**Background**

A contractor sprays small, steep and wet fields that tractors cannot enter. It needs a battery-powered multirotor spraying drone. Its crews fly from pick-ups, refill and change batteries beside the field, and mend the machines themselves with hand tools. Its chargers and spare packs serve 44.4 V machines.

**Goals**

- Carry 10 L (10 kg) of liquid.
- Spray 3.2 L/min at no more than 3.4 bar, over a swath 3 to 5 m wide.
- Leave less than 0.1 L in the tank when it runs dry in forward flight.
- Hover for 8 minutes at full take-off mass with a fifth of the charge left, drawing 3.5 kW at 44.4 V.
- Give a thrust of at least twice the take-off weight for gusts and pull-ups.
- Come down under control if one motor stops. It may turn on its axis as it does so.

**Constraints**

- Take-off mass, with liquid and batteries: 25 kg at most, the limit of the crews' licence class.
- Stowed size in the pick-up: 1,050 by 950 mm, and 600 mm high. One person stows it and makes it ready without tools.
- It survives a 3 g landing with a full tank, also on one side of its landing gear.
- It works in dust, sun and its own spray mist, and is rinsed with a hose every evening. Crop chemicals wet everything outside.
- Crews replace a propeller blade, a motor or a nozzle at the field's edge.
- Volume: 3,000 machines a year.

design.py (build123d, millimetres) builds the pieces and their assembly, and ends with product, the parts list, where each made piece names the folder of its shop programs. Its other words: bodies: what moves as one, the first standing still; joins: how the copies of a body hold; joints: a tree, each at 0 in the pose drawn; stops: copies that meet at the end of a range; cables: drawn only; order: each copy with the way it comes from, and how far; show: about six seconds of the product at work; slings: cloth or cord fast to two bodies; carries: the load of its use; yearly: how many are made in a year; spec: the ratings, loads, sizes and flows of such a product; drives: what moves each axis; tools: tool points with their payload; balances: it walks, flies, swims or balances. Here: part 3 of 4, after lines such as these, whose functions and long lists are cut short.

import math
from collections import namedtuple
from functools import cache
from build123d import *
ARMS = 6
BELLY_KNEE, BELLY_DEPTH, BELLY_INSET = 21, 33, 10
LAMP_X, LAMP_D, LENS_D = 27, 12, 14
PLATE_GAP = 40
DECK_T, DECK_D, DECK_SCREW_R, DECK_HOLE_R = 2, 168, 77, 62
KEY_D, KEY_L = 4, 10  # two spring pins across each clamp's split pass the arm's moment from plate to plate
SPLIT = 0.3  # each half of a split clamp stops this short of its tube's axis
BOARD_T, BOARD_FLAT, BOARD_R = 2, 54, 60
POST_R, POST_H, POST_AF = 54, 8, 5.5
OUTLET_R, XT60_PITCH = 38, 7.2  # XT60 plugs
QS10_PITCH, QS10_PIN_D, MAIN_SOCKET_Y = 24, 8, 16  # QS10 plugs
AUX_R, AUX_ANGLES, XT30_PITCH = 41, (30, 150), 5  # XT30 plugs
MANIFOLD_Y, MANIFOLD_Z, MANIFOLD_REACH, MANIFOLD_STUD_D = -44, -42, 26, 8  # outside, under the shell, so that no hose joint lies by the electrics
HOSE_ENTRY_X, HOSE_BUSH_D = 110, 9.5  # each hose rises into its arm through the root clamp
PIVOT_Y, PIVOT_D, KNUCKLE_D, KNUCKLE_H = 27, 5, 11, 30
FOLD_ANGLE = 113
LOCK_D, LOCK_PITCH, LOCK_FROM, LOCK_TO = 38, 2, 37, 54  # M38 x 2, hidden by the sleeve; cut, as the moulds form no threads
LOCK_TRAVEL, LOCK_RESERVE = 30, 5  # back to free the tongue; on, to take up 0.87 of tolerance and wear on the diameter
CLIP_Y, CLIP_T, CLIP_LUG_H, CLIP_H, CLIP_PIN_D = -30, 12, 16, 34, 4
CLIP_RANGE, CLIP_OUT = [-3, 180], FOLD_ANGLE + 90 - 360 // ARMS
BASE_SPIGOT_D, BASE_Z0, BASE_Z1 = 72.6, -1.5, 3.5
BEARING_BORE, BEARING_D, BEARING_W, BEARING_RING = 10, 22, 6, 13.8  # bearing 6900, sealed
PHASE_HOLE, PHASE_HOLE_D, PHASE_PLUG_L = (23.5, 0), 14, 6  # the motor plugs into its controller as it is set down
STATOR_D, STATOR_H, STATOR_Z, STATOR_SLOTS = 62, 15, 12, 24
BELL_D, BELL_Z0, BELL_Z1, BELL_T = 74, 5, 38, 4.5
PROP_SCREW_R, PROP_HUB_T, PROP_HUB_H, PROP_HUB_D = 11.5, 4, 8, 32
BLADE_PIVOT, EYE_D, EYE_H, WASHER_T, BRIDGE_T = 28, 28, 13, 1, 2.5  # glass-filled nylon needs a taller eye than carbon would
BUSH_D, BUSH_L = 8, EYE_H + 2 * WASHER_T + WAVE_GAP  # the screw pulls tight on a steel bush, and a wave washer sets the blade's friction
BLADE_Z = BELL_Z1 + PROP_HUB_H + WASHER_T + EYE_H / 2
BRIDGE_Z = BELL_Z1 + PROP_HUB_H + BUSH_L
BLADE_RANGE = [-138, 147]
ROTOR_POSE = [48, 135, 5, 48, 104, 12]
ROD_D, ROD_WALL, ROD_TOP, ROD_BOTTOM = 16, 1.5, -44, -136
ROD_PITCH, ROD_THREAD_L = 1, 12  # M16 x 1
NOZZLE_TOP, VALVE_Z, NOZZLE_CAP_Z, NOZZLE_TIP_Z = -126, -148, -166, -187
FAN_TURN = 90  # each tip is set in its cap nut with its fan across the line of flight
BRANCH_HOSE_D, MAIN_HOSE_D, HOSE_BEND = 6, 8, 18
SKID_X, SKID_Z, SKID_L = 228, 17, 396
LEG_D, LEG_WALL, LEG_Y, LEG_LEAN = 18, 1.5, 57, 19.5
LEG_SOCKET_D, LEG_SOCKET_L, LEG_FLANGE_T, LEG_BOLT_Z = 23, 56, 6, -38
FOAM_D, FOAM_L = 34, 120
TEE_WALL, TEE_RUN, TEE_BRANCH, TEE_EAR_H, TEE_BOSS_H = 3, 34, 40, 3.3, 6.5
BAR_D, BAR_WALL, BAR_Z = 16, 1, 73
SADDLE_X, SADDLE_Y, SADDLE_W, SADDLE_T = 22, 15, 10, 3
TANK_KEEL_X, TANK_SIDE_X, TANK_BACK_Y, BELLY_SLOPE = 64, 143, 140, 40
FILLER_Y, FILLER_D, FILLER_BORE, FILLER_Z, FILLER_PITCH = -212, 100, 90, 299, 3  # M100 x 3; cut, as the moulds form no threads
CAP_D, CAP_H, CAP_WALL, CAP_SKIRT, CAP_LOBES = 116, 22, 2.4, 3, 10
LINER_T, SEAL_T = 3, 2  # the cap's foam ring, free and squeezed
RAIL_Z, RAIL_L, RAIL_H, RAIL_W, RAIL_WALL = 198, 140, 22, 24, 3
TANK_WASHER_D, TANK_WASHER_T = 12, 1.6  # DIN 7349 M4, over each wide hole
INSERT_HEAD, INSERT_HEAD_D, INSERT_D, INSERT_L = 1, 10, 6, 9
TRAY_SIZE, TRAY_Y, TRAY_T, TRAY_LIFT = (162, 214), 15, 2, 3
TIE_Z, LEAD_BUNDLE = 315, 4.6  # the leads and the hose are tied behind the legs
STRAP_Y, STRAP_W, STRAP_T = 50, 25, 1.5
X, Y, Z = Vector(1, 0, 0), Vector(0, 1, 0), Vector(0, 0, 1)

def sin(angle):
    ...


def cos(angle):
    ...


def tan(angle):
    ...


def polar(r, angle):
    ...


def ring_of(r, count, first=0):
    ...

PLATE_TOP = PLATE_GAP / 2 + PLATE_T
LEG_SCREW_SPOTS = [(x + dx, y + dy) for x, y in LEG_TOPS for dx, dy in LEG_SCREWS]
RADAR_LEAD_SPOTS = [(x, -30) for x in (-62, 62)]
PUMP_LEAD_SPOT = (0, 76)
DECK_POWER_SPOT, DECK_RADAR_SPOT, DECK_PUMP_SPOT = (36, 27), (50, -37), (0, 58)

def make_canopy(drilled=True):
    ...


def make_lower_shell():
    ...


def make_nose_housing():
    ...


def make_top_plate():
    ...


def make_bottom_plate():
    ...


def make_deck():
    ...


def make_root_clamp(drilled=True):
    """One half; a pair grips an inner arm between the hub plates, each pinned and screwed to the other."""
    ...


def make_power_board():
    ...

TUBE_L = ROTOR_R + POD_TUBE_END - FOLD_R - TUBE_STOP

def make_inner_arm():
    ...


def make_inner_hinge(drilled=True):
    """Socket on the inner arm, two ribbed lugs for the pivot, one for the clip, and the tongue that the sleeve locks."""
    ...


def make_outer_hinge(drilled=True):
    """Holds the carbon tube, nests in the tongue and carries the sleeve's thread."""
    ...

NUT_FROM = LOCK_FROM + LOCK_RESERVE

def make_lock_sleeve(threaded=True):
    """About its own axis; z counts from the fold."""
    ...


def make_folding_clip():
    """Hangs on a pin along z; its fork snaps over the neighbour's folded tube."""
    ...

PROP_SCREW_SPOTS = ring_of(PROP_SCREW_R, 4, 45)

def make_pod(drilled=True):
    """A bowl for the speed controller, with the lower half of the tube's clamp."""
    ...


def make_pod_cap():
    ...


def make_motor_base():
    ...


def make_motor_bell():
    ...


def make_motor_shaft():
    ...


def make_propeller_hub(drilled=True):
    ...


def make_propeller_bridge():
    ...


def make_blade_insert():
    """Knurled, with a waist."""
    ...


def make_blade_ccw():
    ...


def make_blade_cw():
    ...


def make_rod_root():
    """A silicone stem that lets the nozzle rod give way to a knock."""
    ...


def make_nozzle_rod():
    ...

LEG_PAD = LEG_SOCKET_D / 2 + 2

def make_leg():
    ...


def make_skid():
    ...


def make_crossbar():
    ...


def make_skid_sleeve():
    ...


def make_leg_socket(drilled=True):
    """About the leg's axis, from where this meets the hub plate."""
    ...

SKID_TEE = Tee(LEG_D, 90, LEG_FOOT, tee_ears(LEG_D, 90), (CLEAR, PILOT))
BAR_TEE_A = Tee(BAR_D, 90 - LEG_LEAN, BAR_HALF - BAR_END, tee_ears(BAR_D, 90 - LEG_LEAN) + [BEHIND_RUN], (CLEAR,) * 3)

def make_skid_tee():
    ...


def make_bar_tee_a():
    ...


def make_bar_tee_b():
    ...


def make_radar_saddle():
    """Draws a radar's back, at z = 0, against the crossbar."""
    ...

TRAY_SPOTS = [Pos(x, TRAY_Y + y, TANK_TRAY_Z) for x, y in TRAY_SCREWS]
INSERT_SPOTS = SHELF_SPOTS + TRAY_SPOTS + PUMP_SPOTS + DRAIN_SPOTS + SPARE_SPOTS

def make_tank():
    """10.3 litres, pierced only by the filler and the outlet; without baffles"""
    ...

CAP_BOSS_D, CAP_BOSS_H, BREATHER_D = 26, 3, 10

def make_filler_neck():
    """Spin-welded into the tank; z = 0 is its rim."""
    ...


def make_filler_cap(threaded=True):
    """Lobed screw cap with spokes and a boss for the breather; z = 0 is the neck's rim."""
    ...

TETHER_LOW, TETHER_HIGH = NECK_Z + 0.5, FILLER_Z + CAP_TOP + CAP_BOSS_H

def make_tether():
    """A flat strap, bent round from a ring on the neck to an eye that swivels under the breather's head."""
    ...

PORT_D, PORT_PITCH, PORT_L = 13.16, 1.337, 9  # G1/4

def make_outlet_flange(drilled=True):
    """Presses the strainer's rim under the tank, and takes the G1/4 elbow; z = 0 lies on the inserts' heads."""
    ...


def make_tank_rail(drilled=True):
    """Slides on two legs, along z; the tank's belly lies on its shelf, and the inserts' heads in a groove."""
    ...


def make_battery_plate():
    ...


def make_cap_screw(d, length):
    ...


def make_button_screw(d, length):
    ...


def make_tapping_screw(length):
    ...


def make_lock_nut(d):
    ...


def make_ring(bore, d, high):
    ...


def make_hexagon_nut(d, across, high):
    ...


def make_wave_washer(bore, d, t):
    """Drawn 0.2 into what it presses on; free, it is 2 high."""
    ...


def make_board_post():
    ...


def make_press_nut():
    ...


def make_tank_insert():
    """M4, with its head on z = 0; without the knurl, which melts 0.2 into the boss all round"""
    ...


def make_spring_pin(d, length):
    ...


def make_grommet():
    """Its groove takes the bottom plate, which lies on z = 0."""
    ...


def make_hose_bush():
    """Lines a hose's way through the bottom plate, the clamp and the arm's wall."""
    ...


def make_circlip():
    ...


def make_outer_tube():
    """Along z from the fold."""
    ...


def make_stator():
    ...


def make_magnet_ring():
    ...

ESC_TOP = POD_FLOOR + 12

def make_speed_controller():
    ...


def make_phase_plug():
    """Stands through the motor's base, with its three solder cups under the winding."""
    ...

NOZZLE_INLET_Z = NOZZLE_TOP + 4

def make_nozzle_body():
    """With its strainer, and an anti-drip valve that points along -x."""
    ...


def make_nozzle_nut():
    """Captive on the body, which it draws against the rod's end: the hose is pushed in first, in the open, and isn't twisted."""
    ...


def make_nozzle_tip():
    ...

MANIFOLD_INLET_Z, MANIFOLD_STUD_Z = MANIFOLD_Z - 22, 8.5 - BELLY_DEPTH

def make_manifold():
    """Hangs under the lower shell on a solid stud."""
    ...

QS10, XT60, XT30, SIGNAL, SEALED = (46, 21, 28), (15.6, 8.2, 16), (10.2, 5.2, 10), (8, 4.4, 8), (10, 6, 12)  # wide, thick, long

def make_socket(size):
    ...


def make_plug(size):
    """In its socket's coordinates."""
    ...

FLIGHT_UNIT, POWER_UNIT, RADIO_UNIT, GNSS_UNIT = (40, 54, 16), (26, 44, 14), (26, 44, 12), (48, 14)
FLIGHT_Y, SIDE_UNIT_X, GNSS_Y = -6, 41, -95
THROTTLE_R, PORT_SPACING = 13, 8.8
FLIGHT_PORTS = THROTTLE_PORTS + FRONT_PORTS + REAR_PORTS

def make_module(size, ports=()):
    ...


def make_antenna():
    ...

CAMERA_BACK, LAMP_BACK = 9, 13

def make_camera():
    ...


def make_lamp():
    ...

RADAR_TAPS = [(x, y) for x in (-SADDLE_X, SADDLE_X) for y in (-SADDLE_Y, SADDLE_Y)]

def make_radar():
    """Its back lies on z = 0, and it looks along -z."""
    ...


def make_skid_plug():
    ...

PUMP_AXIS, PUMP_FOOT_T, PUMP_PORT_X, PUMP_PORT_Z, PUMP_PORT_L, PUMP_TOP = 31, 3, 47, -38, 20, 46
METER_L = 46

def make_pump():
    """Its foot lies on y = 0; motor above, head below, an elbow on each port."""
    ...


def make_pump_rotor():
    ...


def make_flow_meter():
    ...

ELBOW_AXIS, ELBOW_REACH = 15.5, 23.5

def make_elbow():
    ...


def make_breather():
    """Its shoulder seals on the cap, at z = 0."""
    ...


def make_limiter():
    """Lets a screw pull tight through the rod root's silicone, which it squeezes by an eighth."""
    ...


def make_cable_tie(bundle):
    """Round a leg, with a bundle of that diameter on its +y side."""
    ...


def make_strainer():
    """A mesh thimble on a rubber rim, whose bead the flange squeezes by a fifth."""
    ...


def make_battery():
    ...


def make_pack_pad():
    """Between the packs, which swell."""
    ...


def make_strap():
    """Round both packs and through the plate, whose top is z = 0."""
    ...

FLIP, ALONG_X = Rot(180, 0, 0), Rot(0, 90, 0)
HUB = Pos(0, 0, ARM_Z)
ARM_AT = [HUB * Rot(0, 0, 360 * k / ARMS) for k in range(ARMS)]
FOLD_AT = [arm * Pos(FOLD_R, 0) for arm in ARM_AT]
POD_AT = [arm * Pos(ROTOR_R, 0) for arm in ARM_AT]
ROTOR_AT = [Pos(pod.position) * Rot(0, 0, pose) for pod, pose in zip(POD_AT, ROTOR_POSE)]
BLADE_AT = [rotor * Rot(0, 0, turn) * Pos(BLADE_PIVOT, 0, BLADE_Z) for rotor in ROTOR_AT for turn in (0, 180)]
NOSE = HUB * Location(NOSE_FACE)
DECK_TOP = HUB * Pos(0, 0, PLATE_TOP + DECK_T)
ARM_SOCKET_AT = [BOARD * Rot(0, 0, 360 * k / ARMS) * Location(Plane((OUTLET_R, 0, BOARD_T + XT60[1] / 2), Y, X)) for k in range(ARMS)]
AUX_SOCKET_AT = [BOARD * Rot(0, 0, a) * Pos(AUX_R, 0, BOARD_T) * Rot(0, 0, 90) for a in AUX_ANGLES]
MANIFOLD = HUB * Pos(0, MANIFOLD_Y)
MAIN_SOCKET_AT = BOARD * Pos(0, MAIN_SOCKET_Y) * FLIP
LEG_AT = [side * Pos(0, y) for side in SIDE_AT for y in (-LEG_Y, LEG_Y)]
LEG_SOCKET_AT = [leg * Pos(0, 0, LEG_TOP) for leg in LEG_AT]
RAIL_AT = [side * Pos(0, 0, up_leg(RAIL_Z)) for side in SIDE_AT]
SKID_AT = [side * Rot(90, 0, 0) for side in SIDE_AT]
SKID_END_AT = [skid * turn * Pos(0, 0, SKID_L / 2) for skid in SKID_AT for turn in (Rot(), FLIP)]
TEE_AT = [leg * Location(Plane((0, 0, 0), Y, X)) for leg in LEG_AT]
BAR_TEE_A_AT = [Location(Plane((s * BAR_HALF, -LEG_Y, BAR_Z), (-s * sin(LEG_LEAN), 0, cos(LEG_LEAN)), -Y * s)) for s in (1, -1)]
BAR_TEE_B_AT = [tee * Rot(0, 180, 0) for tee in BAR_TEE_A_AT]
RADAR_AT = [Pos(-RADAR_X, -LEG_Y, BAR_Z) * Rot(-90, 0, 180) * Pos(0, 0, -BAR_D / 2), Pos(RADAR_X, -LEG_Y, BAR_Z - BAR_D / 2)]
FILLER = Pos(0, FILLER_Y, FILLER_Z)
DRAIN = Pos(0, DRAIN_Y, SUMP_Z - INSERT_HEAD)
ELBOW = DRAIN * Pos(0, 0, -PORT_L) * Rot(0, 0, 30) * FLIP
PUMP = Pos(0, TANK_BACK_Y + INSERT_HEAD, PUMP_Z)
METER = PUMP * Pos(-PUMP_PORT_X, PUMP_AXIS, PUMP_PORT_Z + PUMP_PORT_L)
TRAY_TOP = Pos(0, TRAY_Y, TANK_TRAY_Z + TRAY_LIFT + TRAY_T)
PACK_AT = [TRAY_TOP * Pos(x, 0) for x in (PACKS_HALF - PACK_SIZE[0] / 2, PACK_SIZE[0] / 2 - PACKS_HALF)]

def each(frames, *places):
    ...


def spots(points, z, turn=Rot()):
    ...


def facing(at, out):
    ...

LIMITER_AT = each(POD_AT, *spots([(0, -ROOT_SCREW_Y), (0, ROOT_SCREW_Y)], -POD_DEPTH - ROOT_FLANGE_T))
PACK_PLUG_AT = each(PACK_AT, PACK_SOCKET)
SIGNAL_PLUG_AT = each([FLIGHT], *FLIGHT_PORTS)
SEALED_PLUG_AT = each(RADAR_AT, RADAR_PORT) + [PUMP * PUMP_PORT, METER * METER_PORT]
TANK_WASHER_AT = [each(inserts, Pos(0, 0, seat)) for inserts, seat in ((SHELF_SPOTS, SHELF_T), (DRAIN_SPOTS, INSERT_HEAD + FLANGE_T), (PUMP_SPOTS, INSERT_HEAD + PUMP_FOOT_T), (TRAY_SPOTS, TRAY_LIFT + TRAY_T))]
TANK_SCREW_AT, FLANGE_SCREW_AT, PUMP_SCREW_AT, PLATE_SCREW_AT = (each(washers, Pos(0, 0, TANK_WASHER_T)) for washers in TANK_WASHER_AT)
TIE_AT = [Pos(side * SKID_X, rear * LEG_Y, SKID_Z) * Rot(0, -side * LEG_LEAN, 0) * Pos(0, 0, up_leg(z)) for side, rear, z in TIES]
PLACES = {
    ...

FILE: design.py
    "Propeller hub": each(ROTOR_AT, Pos(0, 0, BELL_Z1)), "Hub screw": each(ROTOR_AT, *spots(PROP_SCREW_SPOTS, BELL_Z1 + PROP_HUB_T)),
    "Blade CCW": [at for n, at in enumerate(BLADE_AT) if n // 2 % 2], "Blade CW": [at for n, at in enumerate(BLADE_AT) if not n // 2 % 2],
    "Blade insert": BLADE_AT, "Blade washer": each(BLADE_AT, Pos(0, 0, -EYE_H / 2 - WASHER_T), Pos(0, 0, EYE_H / 2)),
    "Blade bush": each(BLADE_AT, Pos(0, 0, -EYE_H / 2 - WASHER_T)), "Wave washer": each(BLADE_AT, Pos(0, 0, EYE_H / 2 + WASHER_T)),
    "Propeller bridge": each(ROTOR_AT, Pos(0, 0, BRIDGE_Z)), "Blade screw": each(BLADE_AT, Pos(0, 0, BRIDGE_Z + BRIDGE_T - BLADE_Z)),
    "Rod root": POD_AT, "Limiter": LIMITER_AT, "Rod screw": each(LIMITER_AT, FLIP),
    "Nozzle rod": POD_AT, "Nozzle body": POD_AT, "Nozzle nut": POD_AT, "Nozzle tip": [Pos(pod.position) * Rot(0, 0, FAN_TURN) for pod in POD_AT],
    "Leg socket": LEG_SOCKET_AT, "Socket screw": each([HUB], *spots(LEG_SCREW_SPOTS, -PLATE_GAP / 2)), "Leg": LEG_AT,
    "Leg bolt": each(LEG_SOCKET_AT, facing((-LEG_PAD, 0, LEG_BOLT_Z), -X)), "Leg nut": each(LEG_SOCKET_AT, facing((LEG_PAD, 0, LEG_BOLT_Z), X)),
    "Skid": SKID_AT, "Skid sleeve": each(SKID_END_AT, Pos(0, 0, 2 - FOAM_L)), "Skid plug": SKID_END_AT, "Skid tee": each(TEE_AT, Rot(0, 180, 0), Rot()),
    "Tee screw": each(each(TEE_AT, Rot(0, 180, 0), Rot()), Pos(*SKID_TEE.ears[0], TEE_BOSS_H)) + each(BAR_TEE_A_AT, *spots(BAR_TEE_A.ears, TEE_BOSS_H)),
    "Skid bolt": each(TEE_AT, Pos(0, 0, LEG_D / 2 + TEE_WALL)), "Skid nut": each(TEE_AT, Pos(0, 0, -LEG_D / 2 - TEE_WALL) * FLIP),

    "Crossbar": [Pos(0, -LEG_Y, BAR_Z) * ALONG_X], "Bar tee A": BAR_TEE_A_AT, "Bar tee B": BAR_TEE_B_AT,
    "Radar": RADAR_AT, "Radar saddle": each(RADAR_AT, Pos(-SADDLE_X, 0), Pos(SADDLE_X, 0)), "Saddle screw": each(RADAR_AT, *spots(RADAR_TAPS, SPLIT + SADDLE_T)),
    "Tank rail": RAIL_AT, "Rail bolt": each(RAIL_AT, *(facing((RAIL_W / 2, y, 0), X) for y in (-LEG_Y, LEG_Y))), "Rail nut": each(RAIL_AT, *(facing((-RAIL_W / 2, y, 0), -X) for y in (-LEG_Y, LEG_Y))),
    "Tank": [Pos()], "Tank insert": INSERT_SPOTS, "Tank washer": [at for washers in TANK_WASHER_AT for at in washers], "Tank screw": TANK_SCREW_AT,
    "Filler neck": [FILLER], "Filler cap": [FILLER], "Filler seal": [FILLER * Pos(0, 0, SEAL_T - LINER_T)], "Tether": [Pos(0, FILLER_Y, TETHER_LOW)],
    "Breather": [Pos(0, FILLER_Y, TETHER_HIGH)], "Breather nut": [Pos(0, FILLER_Y, TETHER_HIGH - CAP_WALL) * FLIP],
    "Outlet flange": [DRAIN], "Flange screw": FLANGE_SCREW_AT, "Strainer": [DRAIN], "Elbow": [ELBOW],
    "Pump": [PUMP], "Pump rotor": [PUMP], "Pump screw": PUMP_SCREW_AT, "Flow meter": [METER],
    "Battery plate": [TRAY_TOP * Pos(0, 0, -TRAY_T)], "Plate spacer": each(TRAY_SPOTS, Pos(0, 0, INSERT_HEAD)), "Plate screw": PLATE_SCREW_AT,
    "Lead tie": TIE_AT[:-1], "Hose tie": TIE_AT[-1:], "Battery": PACK_AT, "Pack pad": [TRAY_TOP], "Pack plug": PACK_PLUG_AT, "Strap": each([TRAY_TOP], Pos(0, -STRAP_Y), Pos(0, STRAP_Y)),
}


def placed(name, shape):
    return [place * shape for place in PLACES[name]]


if __name__ == "__main__":
    assembly = Compound(children=[
        *placed("Bottom plate", make_bottom_plate()),  # Bottom plate
        *placed("Top plate", make_top_plate()),  # Top plate
        *placed("Deck", make_deck()),  # Deck
        *placed("Canopy", make_canopy()),  # Canopy
        *placed("Lower shell", make_lower_shell()),  # Lower shell
        *placed("Nose housing", make_nose_housing()),  # Nose housing
        *placed("Camera", make_camera()),  # Camera
        *placed("Lamp", make_lamp()),  # Lamp
        *placed("Nose screw", make_tapping_screw(9.5)),  # Nose screw
        *placed("Canopy screw", make_tapping_screw(13)),  # Canopy screw
        *placed("Shell screw", make_tapping_screw(9.5)),  # Shell screw
        *placed("Press nut", make_press_nut()),  # Press nut
        *placed("Deck screw", make_button_screw(3, 6)),  # Deck screw
        *placed("Root clamp", make_root_clamp()),  # Root clamp
        *placed("Clamp pin", make_spring_pin(KEY_D, KEY_L)),  # Clamp pin
        *placed("Grommet", make_grommet()),  # Grommet
        *placed("Hose bush", make_hose_bush()),  # Hose bush
        *placed("Clamp screw", make_cap_screw(3, 20)),  # Clamp screw
        *placed("Root screw", make_cap_screw(3, 10)),  # Root screw
        *placed("Power board", make_power_board()),  # Power board
        *placed("Board post", make_board_post()),  # Board post
        *placed("Post screw", make_button_screw(3, 6)),  # Post screw
        *placed("Board screw", make_button_screw(3, 5)),  # Board screw
        *placed("Arm socket", make_socket(XT60)),  # Arm socket
        *placed("Arm plug", make_plug(XT60)),  # Arm plug
        *placed("Auxiliary socket", make_socket(XT30)),  # Auxiliary socket
        *placed("Auxiliary plug", make_plug(XT30)),  # Auxiliary plug
        *placed("Main socket", make_socket(QS10)),  # Main socket
        *placed("Main plug", make_plug(QS10)),  # Main plug
        *placed("Manifold", make_manifold()),  # Manifold
        *placed("Manifold nut", make_hexagon_nut(MANIFOLD_STUD_D, 13, 4)),  # Manifold nut
        *placed("Flight controller", make_module(FLIGHT_UNIT, FLIGHT_PORTS)),  # Flight controller
        *placed("Signal plug", make_plug(SIGNAL)),  # Signal plug
        *placed("Sealed plug", make_plug(SEALED)),  # Sealed plug
        *placed("Power module", make_module(POWER_UNIT)),  # Power module
        *placed("Receiver", make_module(RADIO_UNIT)),  # Receiver
        *placed("Antenna", make_antenna()),  # Antenna
        *placed("Inner arm", make_inner_arm()),  # Inner arm
        *placed("Inner hinge", make_inner_hinge()),  # Inner hinge
        *placed("Outer hinge", make_outer_hinge()),  # Outer hinge
        *placed("Outer tube", make_outer_tube()),  # Outer tube
        *placed("Lock sleeve", make_lock_sleeve()),  # Lock sleeve
        *placed("Hinge screw", make_button_screw(3, 6)),  # Hinge screw
        *placed("Tube pin", make_spring_pin(3, 6)),  # Tube pin
        *placed("Pivot washer", make_ring(5.3, 10, 1)),  # Pivot washer
        *placed("Pivot bolt", make_cap_screw(5, 50)),  # Pivot bolt
        *placed("Pivot nut", make_lock_nut(5)),  # Pivot nut
        *placed("Folding clip", make_folding_clip()),  # Folding clip
        *placed("Clip bolt", make_button_screw(4, 40)),  # Clip bolt
        *placed("Clip nut", make_lock_nut(4)),  # Clip nut
        *placed("Pod", make_pod()),  # Pod
        *placed("Pod cap", make_pod_cap()),  # Pod cap
        *placed("Pod screw", make_cap_screw(3, 16)),  # Pod screw
        *placed("Speed controller", make_speed_controller()),  # Speed controller
        *placed("Motor base", make_motor_base()),  # Motor base
        *placed("Phase plug", make_phase_plug()),  # Phase plug
        *placed("Stator", make_stator()),  # Stator
        *placed("Motor screw", make_cap_screw(3, 16)),  # Motor screw
        *placed("Bearing outer ring", make_ring(BEARING_RING + 0.1, BEARING_D, BEARING_W)),  # Bearing outer ring
        *placed("Bearing inner ring", make_ring(BEARING_BORE, BEARING_RING, BEARING_W)),  # Bearing inner ring
        *placed("Motor bell", make_motor_bell()),  # Motor bell
        *placed("Magnet ring", make_magnet_ring()),  # Magnet ring
        *placed("Motor shaft", make_motor_shaft()),  # Motor shaft
        *placed("Circlip", make_circlip()),  # Circlip
        *placed("Preload washer", make_wave_washer(10.2, 13.5, 0.2)),  # Preload washer
        *placed("Propeller hub", make_propeller_hub()),  # Propeller hub
        *placed("Hub screw", make_cap_screw(3, 8)),  # Hub screw
        *placed("Blade CCW", make_blade_ccw()),  # Blade CCW
        *placed("Blade CW", make_blade_cw()),  # Blade CW
        *placed("Blade insert", make_blade_insert()),  # Blade insert
        *placed("Blade washer", make_ring(8.4, 20, WASHER_T)),  # Blade washer
        *placed("Blade bush", make_ring(5.2, BUSH_D, BUSH_L)),  # Blade bush
        *placed("Wave washer", make_wave_washer(8.4, 16, 0.3)),  # Wave washer
        *placed("Propeller bridge", make_propeller_bridge()),  # Propeller bridge
        *placed("Blade screw", make_cap_screw(5, 25)),  # Blade screw
        *placed("Rod root", make_rod_root()),  # Rod root
        *placed("Limiter", make_limiter()),  # Limiter
        *placed("Rod screw", make_cap_screw(3, 10)),  # Rod screw
        *placed("Nozzle rod", make_nozzle_rod()),  # Nozzle rod
        *placed("Nozzle body", make_nozzle_body()),  # Nozzle body
        *placed("Nozzle nut", make_nozzle_nut()),  # Nozzle nut
        *placed("Nozzle tip", make_nozzle_tip()),  # Nozzle tip
        *placed("Leg socket", make_leg_socket()),  # Leg socket
        *placed("Socket screw", make_cap_screw(3, 8)),  # Socket screw
        *placed("Leg", make_leg()),  # Leg
        *placed("Leg bolt", make_cap_screw(4, 35)),  # Leg bolt
        *placed("Leg nut", make_lock_nut(4)),  # Leg nut
        *placed("Skid", make_skid()),  # Skid
        *placed("Skid sleeve", make_skid_sleeve()),  # Skid sleeve
        *placed("Skid plug", make_skid_plug()),  # Skid plug
        *placed("Skid tee", make_skid_tee()),  # Skid tee
        *placed("Tee screw", make_tapping_screw(13)),  # Tee screw
        *placed("Skid bolt", make_cap_screw(3, 30)),  # Skid bolt
        *placed("Skid nut", make_lock_nut(3)),  # Skid nut
        *placed("Crossbar", make_crossbar()),  # Crossbar
        *placed("Bar tee A", make_bar_tee_a()),  # Bar tee A
        *placed("Bar tee B", make_bar_tee_b()),  # Bar tee B
        *placed("Radar", make_radar()),  # Radar
        *placed("Radar saddle", make_radar_saddle()),  # Radar saddle
        *placed("Saddle screw", make_cap_screw(3, 8)),  # Saddle screw
        *placed("Tank rail", make_tank_rail()),  # Tank rail
        *placed("Rail bolt", make_button_screw(4, 30)),  # Rail bolt
        *placed("Rail nut", make_lock_nut(4)),  # Rail nut
        *placed("Tank", make_tank()),  # Tank
        *placed("Tank insert", make_tank_insert()),  # Tank insert
        *placed("Tank washer", make_ring(4.3, TANK_WASHER_D, TANK_WASHER_T)),  # Tank washer
        *placed("Tank screw", make_cap_screw(4, 12)),  # Tank screw
        *placed("Filler neck", make_filler_neck()),  # Filler neck
        *placed("Filler cap", make_filler_cap()),  # Filler cap
        *placed("Filler seal", make_ring(FILLER_BORE, FILLER_BORE + 8, LINER_T)),  # Filler seal
        *placed("Tether", make_tether()),  # Tether
        *placed("Breather", make_breather()),  # Breather
        *placed("Breather nut", make_hexagon_nut(BREATHER_D, 14, 4)),  # Breather nut
        *placed("Outlet flange", make_outlet_flange()),  # Outlet flange
        *placed("Flange screw", make_cap_screw(4, 12)),  # Flange screw
        *placed("Strainer", make_strainer()),  # Strainer
        *placed("Elbow", make_elbow()),  # Elbow
        *placed("Pump", make_pump()),  # Pump
        *placed("Pump rotor", make_pump_rotor()),  # Pump rotor
        *placed("Pump screw", make_cap_screw(4, 12)),  # Pump screw
        *placed("Flow meter", make_flow_meter()),  # Flow meter
        *placed("Battery plate", make_battery_plate()),  # Battery plate
        *placed("Plate spacer", make_ring(4.3, TANK_WASHER_D, TRAY_LIFT - INSERT_HEAD)),  # Plate spacer
        *placed("Plate screw", make_button_screw(4, 12)),  # Plate screw
        *placed("Battery", make_battery()),  # Battery
        *placed("Pack pad", make_pack_pad()),  # Pack pad
        *placed("Pack plug", make_plug(QS10)),  # Pack plug
        *placed("Strap", make_strap()),  # Strap
        *placed("Lead tie", make_cable_tie(LEAD_BUNDLE)),  # Lead tie
        *placed("Hose tie", make_cable_tie(MAIN_HOSE_D)),  # Hose tie
    ])


# ---------------------------------------------------------------- cables and hoses

RED, BLACK, GREY, HOSE = "red rubber", "black rubber", "grey rubber", "#26262a plastic"
WORLD = Pos()
COIL_FROM, COIL_TO, COIL_LEAD, COIL_R, COIL_TURNS = 25, 270, 44, 9.5, 3  # from the fold
TIED = (LEG_D + LEAD_BUNDLE) / 2


def point(frame, *at):
    return [round(v, 2) for v in (frame * Pos(*at)).position]


def way(frame, *along):
    return [round(v, 4) for v in ((frame * Pos(*along)).position - frame.position).normalized()]


def run(body, frame, *steps):
    """Points on a cable's way, each as place and heading in that frame."""
    return [[body, point(frame, *step[:3]), way(frame, *step[3:])] for step in steps]


def cable(d, finish, *runs):
    return {"d": d, "finish": finish, "through": [step for steps in runs for step in steps]}


def coil(lane):
    """Loose turns in the outer tube, from a lead's lane back to it: they give the 55 mm that the fold draws out."""
    first, quarters, rise = math.degrees(math.atan2(lane[1], lane[0])), 4 * COIL_TURNS - 2, COIL_TO - COIL_FROM - 2 * COIL_LEAD
    turns = [(COIL_FROM + COIL_LEAD + rise * n / quarters, *polar(COIL_R, first + 90 * (n + 1)), rise / quarters, *polar(COIL_R * math.pi / 2, first + 90 * (n + 2))) for n in range(quarters + 1)]
    return [(COIL_FROM, *lane, 1, 0, 0), *turns, (COIL_TO, *lane, 1, 0, 0)]


def from_plug(place, size, across=0):
    """Where a lead leaves its plug."""
    return run("frame", place, (across, 0, 1.7 * size[2], 0, 0, 1))


def to_plug(place, size, across=0):
    return run("frame", place, (across, 0, 1.7 * size[2], 0, 0, -1))


def under_belly(k):
    """A hose's way from the manifold to the foot of its arm; the rear two pass beside the main socket, the front two go straight there."""
    outlet = MANIFOLD * Rot(0, 0, 360 * k / ARMS)
    straight = [MANIFOLD_REACH - 6, MANIFOLD_REACH] + [72] * (k in (1, 2))
    last, foot = (outlet * Pos(straight[-1], 0, MANIFOLD_Z)).position, (ARM_AT[k] * Pos(HOSE_ENTRY_X, 0, MANIFOLD_Z)).position
    heading = (foot - last).normalized() if k > 3 else Vector(polar(1, 360 * k / ARMS))
    return run("frame", outlet, *((r, 0, MANIFOLD_Z, 1, 0, 0) for r in straight)) + run("frame", WORLD, (*(foot - heading * HOSE_BEND), *heading))


def arm_cables(k):
    """Power, signal and hose from the hub through the fold to one pod, and the motor's phases."""
    arm, fold, pod, body = ARM_AT[k], FOLD_AT[k], POD_AT[k], f"arm {k + 1}"
    plug_z = POST_H - PLATE_GAP / 2 + BOARD_T + XT60[1] / 2
    bore = lambda *lane: run("frame", fold, (-COIL_FROM, *lane, 1, 0, 0)) + run(body, fold, *coil(lane))
    leads = []
    for side, finish in ((1, RED), (-1, BLACK)):
        y = side * XT60_PITCH / 2
        leads.append(cable(4, finish, from_plug(ARM_SOCKET_AT[k], XT60, y), run("frame", arm, *((x, 2.05 * side - 8, plug_z, 1, 0, 0) for x in (95, 135))), bore(y, plug_z),
                           run(body, pod, (-80, y, plug_z, 1, 0, 0), (-36, side * 6, -7.5, 1, 0, 0), (-19, side * 10, ESC_TOP, 3, side, -2.5))))
    top = PLATE_TOP + DECK_T + FLIGHT_UNIT[2]
    leads.append(cable(2.2, GREY, from_plug(SIGNAL_PLUG_AT[k], SIGNAL),
                       run("frame", arm, (THROTTLE_R + 9, 0, top + 15, 1, 0, 0), (46, 1, top + 14, 1, 0, -0.1), (DECK_HOLE_R, 2, top - 4, 0, 0, -1), (DECK_HOLE_R, 3, PLATE_GAP / 2, 0, 0.3, -1), (78, 8, 3, 1, 0, 0)),
                       bore(8, 3), run(body, pod, (-90, 8, 3, 1, 0, 0), (-44, 9.5, -3.5, 1, 0, 0), (-32, 9.5, -3.5, 1, 0, 0), (-11, 12, ESC_TOP, 1, 0, -2))))
    leads.append(cable(BRANCH_HOSE_D, HOSE, under_belly(k),
                       run("frame", arm, (HOSE_ENTRY_X, 0, MANIFOLD_Z + HOSE_BEND, 0, 0, 1), (HOSE_ENTRY_X, 0, 4 - HOSE_BEND, 0, 0, 1), (HOSE_ENTRY_X + HOSE_BEND, 0, 4, 1, 0, 0)), bore(0, 4),
                       run(body, pod, (-52, 0, -5.2, 1, 0, 0), (-21, 0, -5.2, 1, 0, 0), (0, 0, -26.2, 0, 0, -1), (0, 0, NOZZLE_INLET_Z - 6, 0, 0, -1))))
    for x, y in ring_of(3.2, 3, 180):
        leads.append(cable(3.5, BLACK, run(body, pod, *((PHASE_HOLE[0] + x, PHASE_HOLE[1] + y, z, 0, 0, 1) for z in (BASE_Z1 + 1.5, STATOR_Z - 3.5)))))
    return leads


def by_leg(side, rear, z, behind, aside=0, heading=-1):
    """A place behind a leg, heading down or up along it."""
    return (side * (SKID_X - (z - SKID_Z) * tan(LEG_LEAN) + aside), rear * LEG_Y + behind, z, -heading * side * sin(LEG_LEAN), 0, heading * cos(LEG_LEAN))


FRONT_PLUG_AT, REAR_PLUG_AT = SIGNAL_PLUG_AT[ARMS:ARMS + 4], SIGNAL_PLUG_AT[ARMS + 4:]
SIGNAL_Z = PLATE_TOP + DECK_T + FLIGHT_UNIT[2] / 2


def radar_cable(side):
    """From the flight controller down behind a front leg to one radar."""
    (hole_x, hole_y), (deck_x, deck_y) = RADAR_LEAD_SPOTS[1], DECK_RADAR_SPOT
    leg = lambda z, behind: by_leg(side, -1, z, behind)
    return cable(2.5, BLACK, from_plug(FRONT_PLUG_AT[3 * (side > 0)], SIGNAL),
                 run("frame", HUB, (side * 23, -48, SIGNAL_Z + 1, side, 0, 0.1), (side * 39, -43, 35, side, 0.5, 0), (side * deck_x, deck_y, 22, 0, 0, -1), (side * hole_x, hole_y, -14, 0, 0, -1), (side * hole_x, hole_y, -48, 0, 0, -1)),
                 run("frame", WORLD, leg(345, 13), leg(270, TIED), leg(RAIL_Z + 20, 16), leg(RAIL_Z - 20, 16), leg(130, TIED), (side * 160, 14 - LEG_Y, 90, -side, 0, 0)), to_plug(SEALED_PLUG_AT[side > 0], SEALED))


def pump_lead(d, start, offset, side, behind, aside, end):
    """Out of the hub's underside, down a rear leg and round the batteries' way out; offset is its lane in the grommet."""
    x, y = PUMP_LEAD_SPOT
    return cable(d, BLACK, start, run("frame", HUB, (x + offset, y - 10, 4, 0, 1, -0.6), (x + offset, y, -14, 0, 0, -1), (x + offset, y, -40, 0, 0, -1)),
                 run("frame", WORLD, (side * 60, y + 2.5 * (behind - TIED), 367 + 1.3 * offset, side, 0, -0.2), by_leg(side, 1, TIE_Z + 8, behind, aside), by_leg(side, 1, TIE_Z - 8, behind, aside), (side * (122 + 5 * aside), 122, 282, 0, 1, -0.4)), end)


def through_deck(plug, x):
    """From a rear plug of the flight controller down through the deck."""
    return from_plug(plug, SIGNAL) + run("frame", HUB, (x, DECK_PUMP_SPOT[1] - 12, SIGNAL_Z + 1, 0, 1, 0), (x, DECK_PUMP_SPOT[1], 22, 0, 0.1, -1))


PLUG_Y, PLUG_Z = point(PACK_PLUG_AT[0], 0, 0, 1.7 * QS10[2])[1:]
MAIN_LEAD_D, MAIN_LEAD_Z = 8.5, 345  # 6 AWG; plus and minus lie side by side, so that their fields cancel
PUMP_Y = TANK_BACK_Y + INSERT_HEAD + PUMP_AXIS

#   44.4 V, 84 A in hover, 108 A at the motors' rated torque, 336 A at their peak: two 6-cell packs (420 A, fused 400 A), a QS10 plug each > 6 AWG series lead > QS10 anti-spark plug, which is the isolator > power board.
#     The QS10s carry 190 A for good and 400 A for 10 s. Each speed controller reports its current, and the flight controller holds the sum to 190 A after 10 s. There is no stop button: the radio disarms the motors.
#   44.4 V, 14 A in hover, 56 A peak, six times: XT60 > 12 AWG pair through the arm > 80 A speed controller > phase plug > three 14 AWG wires > stator. No brakes and no encoders.
#   44.4 V, 1.5 A, fused 5 A: XT30 > pair > sealed plug > the pump's own driver.
#   44.4 V, 0.6 A, fused 3 A: XT30 > pair > power module > 5 V and 12 V, 3 A > flight controller.
#   From a plug each on the flight controller: throttle and telemetry to each speed controller and to the pump; supply and data to the receiver, antenna, flow meter, both radars and the camera, which feeds the lamps.
#   A pod's leads and hose are drawn through its arm while the pod is open; the power leads and the hose are plugged in before the deck goes on, the signal lead after.
CABLES = [
    *(lead for k in range(ARMS) for lead in arm_cables(k)),
    *(cable(MAIN_LEAD_D, finish, from_plug(plug, QS10, side * QS10_PITCH / 2),
            run("frame", WORLD, (side * 32, PLUG_Y + 32, (PLUG_Z + MAIN_LEAD_Z) / 2, -0.7 * side, 0, 1), (side * 5, PLUG_Y - 10, MAIN_LEAD_Z, 0, -1, 0), (side * 5, MAIN_SOCKET_Y + 30, MAIN_LEAD_Z, 0, -1, 0)),
            to_plug(MAIN_SOCKET_AT, QS10, side * QS10_PITCH / 2)) for side, finish, plug in zip((1, -1), (RED, BLACK), PACK_PLUG_AT)),
    cable(MAIN_LEAD_D, BLACK, from_plug(PACK_PLUG_AT[0], QS10, -QS10_PITCH / 2), run("frame", WORLD, (0, PLUG_Y + 26, PLUG_Z, -1, 0, 0)), to_plug(PACK_PLUG_AT[1], QS10, QS10_PITCH / 2)),
    *(cable(1.6, finish, from_plug(AUX_SOCKET_AT[0], XT30, side * XT30_PITCH / 2),
            run("frame", HUB, (DECK_POWER_SPOT[0] - side * 1.5, DECK_POWER_SPOT[1], 24, 0, 0, 1), (DECK_POWER_SPOT[0] - side * 1.5, FLIGHT_Y + POWER_UNIT[1] / 2, 33, 0, -1, 0))) for side, finish in ((1, RED), (-1, BLACK))),
    *(pump_lead(2, from_plug(AUX_SOCKET_AT[1], XT30, -side * XT30_PITCH / 2) + run("frame", HUB, (-27 + side * 2, 33, 16.5, 1, 1.5, 0)), 2.6 + side * 1.1, 1, TIED - 0.6, side * 1.1, to_plug(SEALED_PLUG_AT[2], SEALED, side * 2.5)) for side in (1, -1)),
    pump_lead(1.6, through_deck(REAR_PLUG_AT[2], 1), -0.8, 1, TIED + 1.2, 0, to_plug(SEALED_PLUG_AT[2], SEALED)),
    pump_lead(2, through_deck(REAR_PLUG_AT[1], -3), -3.2, -1, LEG_D / 2 + 0.3, 4.2, run("frame", WORLD, (-108, 160, 235, 0.3, 0.5, -1)) + to_plug(SEALED_PLUG_AT[3], SEALED)),
    radar_cable(1), radar_cable(-1),
    *(cable(3, GREY, from_plug(REAR_PLUG_AT[3 * (side > 0)], SIGNAL),
            run("frame", HUB, (side * 30, 43, SIGNAL_Z, side, 0, 0), (side * (SIDE_UNIT_X + 6), 26, SIGNAL_Z - 1, 0, -1, 0), (side * (SIDE_UNIT_X + 6), FLIGHT_Y + POWER_UNIT[1] / 2, SIGNAL_Z - 1, 0, -1, 0))) for side in (1, -1)),
    cable(3, BLACK, from_plug(FRONT_PLUG_AT[2], SIGNAL), run("frame", DECK_TOP, (0, GNSS_Y + GNSS_UNIT[0] / 2, 4, 0, -1, 0))),
    cable(2.5, BLACK, from_plug(FRONT_PLUG_AT[1], SIGNAL),  # with a loop, so that it is unplugged with the canopy lifted
          run("frame", HUB, (-20, -56, 31, -1, -0.1, 0), (-46, -66, 31, -0.5, -1, 0), (-35, -96, 30, 0.2, -1, 0), (-32, -120, 28, 0, -1, 0), (-22, -131, 24, 1, -0.1, -0.6), (-8, -131, 16, 1, -0.1, -0.3)),
          run("frame", NOSE, (0, 4, 0, 0, 0, 1), (0, 4, CAMERA_BACK, 0, 0, 1))),
    *(cable(1.6, GREY, run("frame", NOSE, (side * 7, -2, CAMERA_BACK, 0, 0, -1), (side * 13, -2, 3, side, 0, 0), (side * 20, -1, 4, side, 0, 0.2), (side * LAMP_X, 0, LAMP_BACK, 0, 0, 1))) for side in (1, -1)),
    cable(MAIN_HOSE_D, HOSE, run("frame", ELBOW, (ELBOW_REACH - 6, 0, ELBOW_AXIS, 1, 0, 0), (ELBOW_REACH, 0, ELBOW_AXIS, 1, 0, 0)),
          run("frame", WORLD, (PUMP_PORT_X - 2, -LEG_Y, 94, 0.2, 1, 0.25), (PUMP_PORT_X, PUMP_Y - 30, 100, 0, 1, 0)),
          run("frame", PUMP, (PUMP_PORT_X, PUMP_AXIS, PUMP_PORT_Z - PUMP_PORT_L - 2, 0, 0, 1), (PUMP_PORT_X, PUMP_AXIS, PUMP_PORT_Z - PUMP_PORT_L + 6, 0, 0, 1))),
    cable(MAIN_HOSE_D, HOSE, run("frame", METER, (0, 0, METER_L - 6, 0, 0, 1), (0, 0, METER_L, 0, 0, 1)),
          run("frame", WORLD, (-73, PUMP_Y, 244, -1, 0, 0), (-133, 106, 282, 0, -1, 0.25), by_leg(-1, 1, TIE_Z - 2, (LEG_D + MAIN_HOSE_D) / 2, heading=1), (-84, 58, 346, 1, -0.8, 0.1), (-16, MANIFOLD_Y + 21, 342, 0.75, -1, 0)),
          run("frame", MANIFOLD, (0, 0, MANIFOLD_INLET_Z, 0, 0, 1), (0, 0, MANIFOLD_INLET_Z + 6, 0, 0, 1))),
]


# ---------------------------------------------------------------- product


def copies(name, k=0, groups=1):
    """The names of a piece's copies, or of those in the k-th of so many equal groups."""
    count = len(PLACES[name]) // groups
    return [f"{name}-{k * count + n + 1}" for n in range(count)]


def on_arm(k, *names):
    return [copy for name in names for copy in copies(name, k, ARMS)]


def blades(k):
    return copies("Blade CCW" if k % 2 else "Blade CW", k // 2, ARMS // 2)


def thread(d, pitch, start, end, male=False):
    return {"male": male, "d": d, "pitch": pitch, "from": list(start), "to": list(end)}


def made(name, material, finish, **more):
    return {name: {"folder": name.lower().replace(" ", "_"), "material": material, "finish": finish, **more}}


def unit(name, sold_as, material, finish, grams, **more):
    return {name: {"bought": sold_as, "material": material, "finish": finish, "grams": grams, **more}}


def put(names, frame=WORLD, along=(0, 0, 1), travel=60, **more):
    return {"put": [names] if isinstance(names, str) else names, "from": way(frame, *along), "travel": travel, **more}


def fasten(names, travel=60):
    """Screws and nuts, each along its own axis."""
    steps = {}
    for name in names:
        piece, _, number = name.rpartition("-")
        steps.setdefault(tuple(way(PLACES[piece][int(number) - 1], 0, 0, 1)), []).append(name)
    return [put(some, along=along, travel=travel) for along, some in steps.items()]


def group(name, first, *steps):
    return {"group": name, "steps": [{"put": [first]}, *steps]}


DOWN = (0, 0, -1)
ORANGE, MILKY, NYLON, DARK, ANODISED = "#f26a1b plastic", "#f4f2ee plastic", "PA6-GF30", "#1c1c1e plastic", "black anodised"
MOTOR_KIT = "frameless brushless outrunner motor, stator 62 x 15 with 24 slots, rotor ring 69.4 with 28 poles, 180 rpm/V, 44.4 V 80 A"
NOZZLE_UNIT = "spray nozzle body with strainer and anti-drip valve, 6 mm push-in, captive union nut M16 x 1, 10 bar"
PUMP_UNIT = "diaphragm pump with brushless motor, driver and bracket, 44.4 V 60 W, 5 l/min, 3.5 bar"
STANDARD = {  # these screws get medium threadlocker in tapped metal, which has no join of its own
    "ISO4762 M3x8 A2": ["Socket screw", "Saddle screw", "Hub screw"], "ISO4762 M3x10 A2": ["Root screw", "Rod screw"], "ISO4762 M3x16 A2": ["Pod screw", "Motor screw"], "ISO4762 M3x20 A2": ["Clamp screw"], "ISO4762 M3x30 A2": ["Skid bolt"],
    "ISO4762 M4x12 A2": ["Tank screw", "Pump screw", "Flange screw"], "ISO4762 M4x35 A2": ["Leg bolt"], "ISO4762 M5x25 A2": ["Blade screw"], "ISO4762 M5x50 A2": ["Pivot bolt"],
    "ISO7380 M3x5 A2": ["Board screw"], "ISO7380 M3x6 A2": ["Hinge screw", "Post screw", "Deck screw"], "ISO7380 M4x12 A2": ["Plate screw"], "ISO7380 M4x30 A2": ["Rail bolt"], "ISO7380 M4x40 A2": ["Clip bolt"],
    "ISO10511 M3x0.5 A2": ["Skid nut"], "ISO10511 M4x0.7 A2": ["Leg nut", "Rail nut", "Clip nut"], "ISO10511 M5x0.8 A2": ["Pivot nut"],
    "TAPPING 2.9x9.5 A2": ["Nose screw", "Shell screw"], "TAPPING 2.9x13 A2": ["Canopy screw", "Tee screw"], "BEARING 6900": ["Bearing outer ring", "Bearing inner ring"],
    "CLINCH M3": ["Press nut"],
}
PIECES = {
    **made("Canopy", "ASA", ORANGE), **made("Lower shell", "ASA", ORANGE), **made("Nose housing", "ASA", DARK),
    **made("Top plate", "aluminium 6061-T6", ANODISED), **made("Bottom plate", "aluminium 6061-T6", ANODISED),
    **made("Deck", "phenolic laminate", "#232326 plastic"), **made("Battery plate", "phenolic laminate", "#232326 plastic"),
    **made("Root clamp", "aluminium A380", "black paint"), **made("Power board", "FR4", "green"),
    **made("Inner arm", "aluminium 6061-T6", ANODISED), **made("Inner hinge", NYLON, DARK),
    **made("Outer hinge", NYLON, DARK, threads=[thread(LOCK_D, LOCK_PITCH, (LOCK_TO, 0, 0), (LOCK_FROM, 0, 0), True)]),
    **made("Lock sleeve", NYLON, DARK, threads=[thread(LOCK_D, LOCK_PITCH, (0, 0, NUT_FROM), (0, 0, LOCK_TO))]), **made("Folding clip", "PA6", DARK),
    **made("Pod", "aluminium A380", "black paint"), **made("Pod cap", "aluminium A380", "black paint"),
    **made("Motor base", "aluminium 6061-T6", ANODISED), **made("Motor bell", "aluminium 6061-T6", ANODISED), **made("Motor shaft", "stainless steel 303", "stainless steel"),
    **made("Propeller hub", "aluminium A380", "black paint"), **made("Propeller bridge", "aluminium 5052-H32", ANODISED), **made("Blade CCW", NYLON, "#2b2e33 plastic"), **made("Blade CW", NYLON, "#2b2e33 plastic"),
    **made("Blade insert", "aluminium 6061-T6", ANODISED), **made("Rod root", "silicone", BLACK), **made("Nozzle rod", "aluminium 6061-T6", ANODISED, threads=[thread(ROD_D, ROD_PITCH, (0, 0, ROD_BOTTOM), (0, 0, ROD_BOTTOM + ROD_THREAD_L), True)]),
    **made("Leg socket", "aluminium A380", "black paint"), **made("Leg", "aluminium 6061-T6", ANODISED), **made("Skid", "aluminium 6061-T6", ANODISED), **made("Crossbar", "aluminium 6061-T6", ANODISED),
    **made("Skid sleeve", "foam", "#38383c rubber"), **made("Skid tee", NYLON, DARK), **made("Bar tee A", NYLON, DARK), **made("Bar tee B", NYLON, DARK), **made("Radar saddle", NYLON, DARK),
    **made("Tank", "HDPE", MILKY), **made("Filler neck", "HDPE", MILKY), **made("Tank rail", NYLON, "white plastic"), **made("Tether", "PP", DARK, flexible=True), **made("Filler cap", "PP", DARK), **made("Outlet flange", "PP-GF30", DARK),
    **{name: {"bought": size} for size, names in STANDARD.items() for name in names},
    "Pivot washer": {"bought": "ISO7089 M5", "material": "stainless steel", "finish": "stainless steel"},
    **unit("Wave washer", "wave spring washer 8.4 x 16 x 0.3, free height 2, 50 N at 1, stainless", "stainless spring steel", "stainless steel", 0.35, flexible=True),
    **unit("Preload washer", "wave spring washer 10.2 x 13.5 x 0.2, free height 2, 20 N at 1, stainless", "stainless spring steel", "stainless steel", 0.1, flexible=True),
    **unit("Tank washer", "thick washer DIN 7349 M4, 4.3 x 12 x 1.6, stainless", "stainless steel", "stainless steel", 1.2),
    **unit("Blade washer", "thrust washer 8.4 x 20 x 1, nylon", "nylon", DARK, 0.3),

    **unit("Outer tube", "carbon fibre tube 30 x 27, cut to 332 and drilled", "carbon fibre", "#26272a plastic", 69),
    **unit("Stator", MOTOR_KIT, "copper on silicon steel", "copper", 235),
    **unit("Magnet ring", MOTOR_KIT, "steel ring with neodymium magnets", "nickel", 78),
    **unit("Speed controller", "brushless speed controller 44.4 V 80 A, field-oriented, reports its current, potted, with leads and motor socket", "potted circuit board", DARK, 62),
    **unit("Circlip", "shaft circlip DIN 471 10 x 1, groove 9.6 x 1.1", "spring steel", "blackened spring steel", 0.4, flexible=True),
    **unit("Tube pin", "slotted spring pin ISO 8752 3 x 6, heavy duty, 6.32 kN", "spring steel", "oiled spring steel", 0.2, flexible=True),
    **unit("Clamp pin", "slotted spring pin ISO 8752 4 x 10, heavy duty, 11.24 kN", "spring steel", "oiled spring steel", 0.6, flexible=True),
    **unit("Grommet", "rubber grommet for a 16 mm hole, 16 x 12, 2.5 mm panel", "rubber EPDM", BLACK, 0.9, flexible=True),
    **unit("Hose bush", "flanged rubber bush 6 x 10 x 8, flange 13", "rubber EPDM", BLACK, 0.6),
    **unit("Signal plug", "signal plug, keyed, five-pole, 3 A", "nylon and brass", "white plastic", 0.3), **unit("Sealed plug", "sealed plug IP67, keyed, five-pole, 5 A", "nylon and brass", DARK, 1.5),
    **unit("Phase plug", "three-pole motor plug for a 14 mm hole, keyed, floating 3.5 mm contacts, 80 A", "nylon and brass", DARK, 6),
    **unit("Blade bush", "spacer sleeve 5.2 x 8 x 16, stainless", "stainless steel", "stainless steel", 3.7),
    **unit("Limiter", "flanged spacer sleeve 3.2 x 4.6 x 4, flange 7, stainless", "stainless steel", "stainless steel", 0.4),
    **unit("Nozzle body", NOZZLE_UNIT, "glass-filled nylon", DARK, 19, threads=[thread(16, 1.5, (0, 0, NOZZLE_CAP_Z), (0, 0, NOZZLE_CAP_Z - 9), True)]),
    **unit("Nozzle nut", NOZZLE_UNIT, "glass-filled nylon", DARK, 3, threads=[thread(ROD_D, ROD_PITCH, (0, 0, NOZZLE_TOP), (0, 0, ROD_BOTTOM))]),
    **unit("Nozzle tip", "flat-fan spray tip 110-015 in its cap nut, 0.6 l/min at 3 bar", "acetal", DARK, 6, threads=[thread(16, 1.5, (0, 0, NOZZLE_CAP_Z), (0, 0, NOZZLE_CAP_Z - 9))]),
    **unit("Board post", "hexagon standoff M3 x 8, female-female, 5.5 across flats, brass", "brass", "brass", 1.41, threads=[thread(3, 0.5, (0, 0, z), (0, 0, POST_H / 2)) for z in (0, POST_H)]),
    **unit("Arm socket", "XT60 board socket, 60 A", "nylon and brass", "yellow plastic", 4), **unit("Arm plug", "XT60 cable plug, 60 A", "nylon and brass", "yellow plastic", 4),
    **unit("Auxiliary socket", "XT30 board socket, 15 A", "nylon and brass", "yellow plastic", 1), **unit("Auxiliary plug", "XT30 cable plug, 15 A", "nylon and brass", "yellow plastic", 1),
    **unit("Main socket", "QS10 board socket, 190 A, 400 A for 10 s", "nylon and copper", DARK, 36), **unit("Main plug", "QS10-S anti-spark cable plug, 190 A, 400 A for 10 s", "nylon and copper", DARK, 40),
    **unit("Manifold", "push-in manifold, 8 mm in, six 6 mm out, solid stud M8 x 1, 10 bar", "acetal", DARK, 22, threads=[thread(MANIFOLD_STUD_D, 1, (0, 0, -BELLY_DEPTH), (0, 0, MANIFOLD_STUD_Z), True)]),
    **unit("Manifold nut", "panel nut M8 x 1, 13 across flats", "brass", "nickel", 3.2, threads=[thread(MANIFOLD_STUD_D, 1, (0, 0, 0), (0, 0, 4))]),
    **unit("Flight controller", "flight controller with inertial units and barometers, 5 V 3 W", "aluminium", DARK, 60), **unit("Power module", "power module, 44.4 V to 5 V and 12 V, 3 A", "aluminium", DARK, 35),
    **unit("Receiver", "radio receiver 2.4 GHz, 5 V 1 W", "plastic", DARK, 17), **unit("Antenna", "satellite antenna with compass, 5 V 0.5 W", "plastic", "white plastic", 35),
    **unit("Camera", "camera module 19 x 19 with two lamp outputs, 12 V 1 W", "plastic and glass", "#0c0d12 plastic", 9), **unit("Lamp", "LED panel lamp 12 mm, 12 V 0.5 W", "plastic", "#3f8f5f plastic", 3),
    **unit("Radar", "radar sensor 24 GHz, sealed, 12 V 2 W", "plastic", DARK, 85, threads=[thread(3, 0.5, (x, y, 0), (x, y, -6.5)) for x, y in RADAR_TAPS]),
    **unit("Skid plug", "tube end plug for tube dia. 18 x 1.5", "rubber EPDM", "#38383c rubber", 2),
    **unit("Tank insert", "heat-set insert M4, knurled 6.4 x 9 for a 6 mm hole, head 10, nickel-plated brass", "brass", "nickel", 1.9, threads=[thread(4, 0.7, (0, 0, INSERT_HEAD), (0, 0, -INSERT_L))]),
    **unit("Breather", "tank breather with one-way valve and O-ring, M10 x 1", "PP", DARK, 3, threads=[thread(BREATHER_D, 1, (0, 0, 0), (0, 0, -7), True)]),
    **unit("Breather nut", "panel nut M10 x 1, 14 across flats", "PP", DARK, 0.4, threads=[thread(BREATHER_D, 1, (0, 0, 0), (0, 0, 4))]),
    **unit("Filler seal", "flat sealing ring 98 x 90 x 3, closed-cell PE foam", "PE foam", "white rubber", 0.6), **unit("Strainer", "tank strainer, 50 mesh stainless, on an FKM rubber rim 38", "rubber FKM", GREY, 6),
    **unit("Elbow", "push-in elbow G1/4, 8 mm tube, 10 bar", "pbt", DARK, 21, threads=[thread(PORT_D, PORT_PITCH, (0, 0, 0), (0, 0, -7), True)]),
    **unit("Pump", PUMP_UNIT, "plastic and aluminium", DARK, 300,
           threads=[thread(PORT_D, PORT_PITCH, (-PUMP_PORT_X, PUMP_AXIS, PUMP_PORT_Z + PUMP_PORT_L), (-PUMP_PORT_X, PUMP_AXIS, PUMP_PORT_Z + PUMP_PORT_L - 12))]),
    **unit("Pump rotor", PUMP_UNIT, "steel", "steel", 90),
    **unit("Flow meter", "turbine flow meter G1/4 to 8 mm push-in, 0.3 to 6 l/min, 5 V", "acetal", DARK, 30, threads=[thread(PORT_D, PORT_PITCH, (0, 0, 0), (0, 0, -8), True)]),
    **unit("Plate spacer", "spacer sleeve 4.3 x 12 x 2, nylon", "nylon", DARK, 0.2),
    **unit("Battery", "lithium polymer battery pack 6S, 22.2 V, 14 Ah, 30 C, with 400 A fuse, protection board, thermistor and QS10 socket", "lithium polymer", "#303236 plastic", 1750),
    **unit("Pack plug", "QS10 cable plug, 190 A, 400 A for 10 s", "nylon and copper", DARK, 38), **unit("Pack pad", "self-adhesive foam pad 172 x 56 x 4, EPDM", "EPDM foam", BLACK, 5),
    **unit("Lead tie", "cable tie 3.6 x 140, nylon, 180 N", "nylon", DARK, 0.5, flexible=True), **unit("Hose tie", "cable tie 3.6 x 140, nylon, 180 N", "nylon", DARK, 0.5, flexible=True),
    **unit("Strap", "hook-and-loop battery strap 25 x 500", "fabric", "black fabric", 12, flexible=True),
}

BODIES, JOINTS, DRIVES, JOINS, ORDER_INNER, ORDER_OUTER, ORDER_LAST = {"frame": ["Bottom plate-1"]}, [], [], [], [], [], []
LOCK_TURNS = 360 * LOCK_TRAVEL / LOCK_PITCH


def stowed(k):
    """Joint values that lay a rotor's blades side by side along their arm."""
    return {f"rotor {k + 1}": (360 * k / ARMS + 90 - ROTOR_POSE[k]) % 360, f"blade {k + 1}a": 90, f"blade {k + 1}b": -90}


UNLOCKED = {f"lock {k + 1}": LOCK_TURNS for k in range(ARMS)}
STOWED = {joint: value for k in range(ARMS) for joint, value in stowed(k).items()}

for k in range(ARMS):
    n, fold, pod = k + 1, FOLD_AT[k], POD_AT[k]
    one = lambda name: f"{name}-{n}"
    outer_rings, inner_rings, washers = on_arm(k, "Bearing outer ring"), on_arm(k, "Bearing inner ring"), on_arm(k, "Blade washer")
    BODIES[f"arm {n}"] = on_arm(k, "Outer hinge", "Outer tube", "Tube pin", "Pod", "Pod cap", "Pod screw", "Speed controller", "Motor base", "Phase plug", "Stator", "Motor screw", "Bearing outer ring",
                                "Rod root", "Limiter", "Rod screw", "Nozzle rod", "Nozzle body", "Nozzle nut", "Nozzle tip")
    BODIES[f"sleeve {n}"], BODIES[f"clip {n}"] = [one("Lock sleeve")], [one("Folding clip")]
    BODIES[f"rotor {n}"] = on_arm(k, "Motor bell", "Magnet ring", "Motor shaft", "Circlip", "Preload washer", "Bearing inner ring", "Propeller hub", "Hub screw", "Blade washer", "Blade bush", "Wave washer", "Propeller bridge", "Blade screw")
    ahead = {f"fold {(k + step) % ARMS + 1}": angle for step, angle in ((1, 85), (2, 50), (3, 20))}  # the arms fold one behind the other
    JOINTS += [
        {"name": f"fold {n}", "type": "hinge", "on": "frame", "moves": f"arm {n}", "at": point(fold, 0, PIVOT_Y, 0), "axis": [0, 0, 1], "range": [0, FOLD_ANGLE], "after": {**UNLOCKED, **STOWED, **ahead}},
        {"name": f"lock {n}", "type": "screw", "on": f"arm {n}", "moves": f"sleeve {n}", "at": point(fold, 0, 0, 0), "axis": way(fold, 1, 0, 0), "pitch": LOCK_PITCH, "range": [0, LOCK_TURNS], "comes_out": True},
        {"name": f"clip {n}", "type": "hinge", "on": "frame", "moves": f"clip {n}", "at": point(fold, 0, CLIP_Y, 0), "axis": [0, 0, 1], "range": CLIP_RANGE, "holds_by": [one("Folding clip"), one("Inner hinge")]},
        {"name": f"rotor {n}", "type": "hinge", "on": f"arm {n}", "moves": f"rotor {n}", "at": point(pod, 0, 0, 0), "axis": [0, 0, 1]},
    ]
    for j, letter in enumerate("ab"):
        insert = on_arm(k, "Blade insert")[j]
        BODIES[f"blade {n}{letter}"] = [blades(k)[j], insert]
        JOINS.append([blades(k)[j], insert, "overmould"])
        ORDER_LAST.append(group(f"blade {n}{letter}", insert, put(blades(k)[j], travel=20)))
        JOINTS.append({"name": f"blade {n}{letter}", "type": "hinge", "on": f"rotor {n}", "moves": f"blade {n}{letter}", "at": point(BLADE_AT[2 * k + j], 0, 0, 0), "axis": [0, 0, 1],
                       "range": BLADE_RANGE if k % 2 else [-BLADE_RANGE[1], -BLADE_RANGE[0]], "holds_by": [washers[2 * j + 1], insert]})
    DRIVES.append({"joint": f"rotor {n}", "by": [one("Stator"), one("Magnet ring")], "rated": 1.6, "peak": 3.5, "speed": 36000})  # 0.053 N m an ampere
    JOINS += [[a, one(b), how] for names, b, how in (
        (on_arm(k, "Root clamp"), "Inner arm", "clamp"), ([one("Inner hinge")], "Inner arm", "glue"), ([one("Outer hinge")], "Outer tube", "glue"), ([one("Tube pin")], "Outer hinge", "press"), ([one("Pod"), one("Pod cap")], "Outer tube", "clamp"),
        ([one("Speed controller")], "Pod", "glue"), ([one("Stator")], "Motor base", "glue"), ([one("Phase plug")], "Motor base", "glue"), ([one("Phase plug")], "Speed controller", "press"), (outer_rings, "Motor base", "press"), ([one("Magnet ring")], "Motor bell", "glue"),
        ([one("Motor bell")], "Motor shaft", "press"), ([one("Circlip")], "Motor shaft", "snap"), ([one("Rod root")], "Nozzle rod", "glue"),
        ([one("Arm plug")], "Arm socket", "press")) for a in names] + [[one("Arm socket"), "Power board-1", "solder"]]
    JOINS.append([one("Nozzle nut"), one("Nozzle rod"), "glue"])  # screwed on, with medium threadlocker against the motor's shaking, which a spanner undoes
    JOINS += [[key, half, "press"] for key in on_arm(k, "Clamp pin") for half in on_arm(k, "Root clamp")]
    ORDER_INNER += [group(f"inner arm {n}", one("Inner arm"), put(one("Inner hinge"), fold, (1, 0, 0)), *fasten(on_arm(k, "Hinge screw"), 15),
                          *fasten(on_arm(k, "Root clamp")[:1], 30), put(on_arm(k, "Clamp pin"), travel=15), *fasten(on_arm(k, "Root clamp")[1:], 30), *fasten(on_arm(k, "Clamp screw"), 25)), put(f"@inner arm {n}"), *fasten(copies("Root screw", k, 2 * ARMS), 15)]
    ORDER_OUTER += [
        group(f"outer arm {n}", one("Outer tube"), put(one("Outer hinge"), fold, (-1, 0, 0)), put(one("Tube pin"), fold, (0, 1, 0), 15)), put(f"@outer arm {n}", fold, (1, 0, 0)),
        *fasten(on_arm(k, "Pivot washer"), 10), *fasten(on_arm(k, "Pivot bolt")), *fasten(on_arm(k, "Pivot nut"), 15), put(one("Lock sleeve"), fold, (1, 0, 0), TUBE_L + 10),
        put(one("Folding clip"), fold, (0, -1, 0), 30), *fasten(on_arm(k, "Clip bolt")), *fasten(on_arm(k, "Clip nut"), 15),
        group(f"motor {n}", one("Motor base"), put(one("Phase plug"), travel=30), put([outer_rings[0], inner_rings[0]], along=DOWN, travel=15), put([outer_rings[1], inner_rings[1]], travel=15), put(one("Stator"), travel=30),
              group(f"bell {n}", one("Motor bell"), put(one("Magnet ring"), along=DOWN, travel=30), put(one("Motor shaft"), travel=45), put(one("Preload washer"), along=DOWN, travel=40)),
              put(f"@bell {n}", travel=45), put(one("Circlip"), along=DOWN, travel=10)),
        group(f"pod {n}", one("Pod"), put(one("Speed controller"), travel=30)), put(f"@pod {n}", along=DOWN, travel=30), put(one("Pod cap"), travel=45), *fasten(on_arm(k, "Pod screw"), 30),
        group(f"rod {n}", one("Nozzle rod"), put(one("Rod root"), travel=30)), put(f"@rod {n}", along=DOWN, travel=20), put(on_arm(k, "Limiter"), along=DOWN, travel=10), *fasten(on_arm(k, "Rod screw"), 15),
        put(on_arm(k, "Nozzle body", "Nozzle nut"), along=DOWN, travel=30), put(one("Nozzle tip"), along=DOWN, travel=20),
        put(f"@motor {n}", travel=30), *fasten(on_arm(k, "Motor screw"), 35),
        {"put": [one("Arm plug")], "path": [[8 * v for v in way(fold, 1, 0, 0)], [0, 0, 12], [-15 * v for v in way(fold, 1, 0, 0)], [0, 0, 40]]},
    ]
    ORDER_LAST += [put(one("Propeller hub"), travel=15), *fasten(on_arm(k, "Hub screw"), 20), put(on_arm(k, "Blade bush"), travel=15), put(washers[0::2], travel=15), *(put(f"@blade {n}{letter}", travel=25) for letter in "ab"), put(washers[1::2], travel=15),
                   put(on_arm(k, "Wave washer"), travel=15), put(one("Propeller bridge"), travel=15), *fasten(on_arm(k, "Blade screw"), 30)]

BODIES["pump rotor"], BODIES["cap"] = ["Pump rotor-1"], ["Filler cap-1", "Filler seal-1", "Breather-1", "Breather nut-1"]
JOINTS.append({"name": "cap", "type": "screw", "on": "frame", "moves": "cap", "at": point(FILLER, 0, 0, 0), "axis": [0, 0, 1], "pitch": FILLER_PITCH, "range": [0, 1800], "comes_out": True})
JOINTS.append({"name": "pump", "type": "hinge", "on": "frame", "moves": "pump rotor", "at": point(PUMP, 0, PUMP_AXIS, 0), "axis": [0, 0, 1]})
DRIVES.append({"joint": "pump", "by": ["Pump-1", "Pump rotor-1"], "rated": 0.15, "peak": 0.3, "speed": 18000})
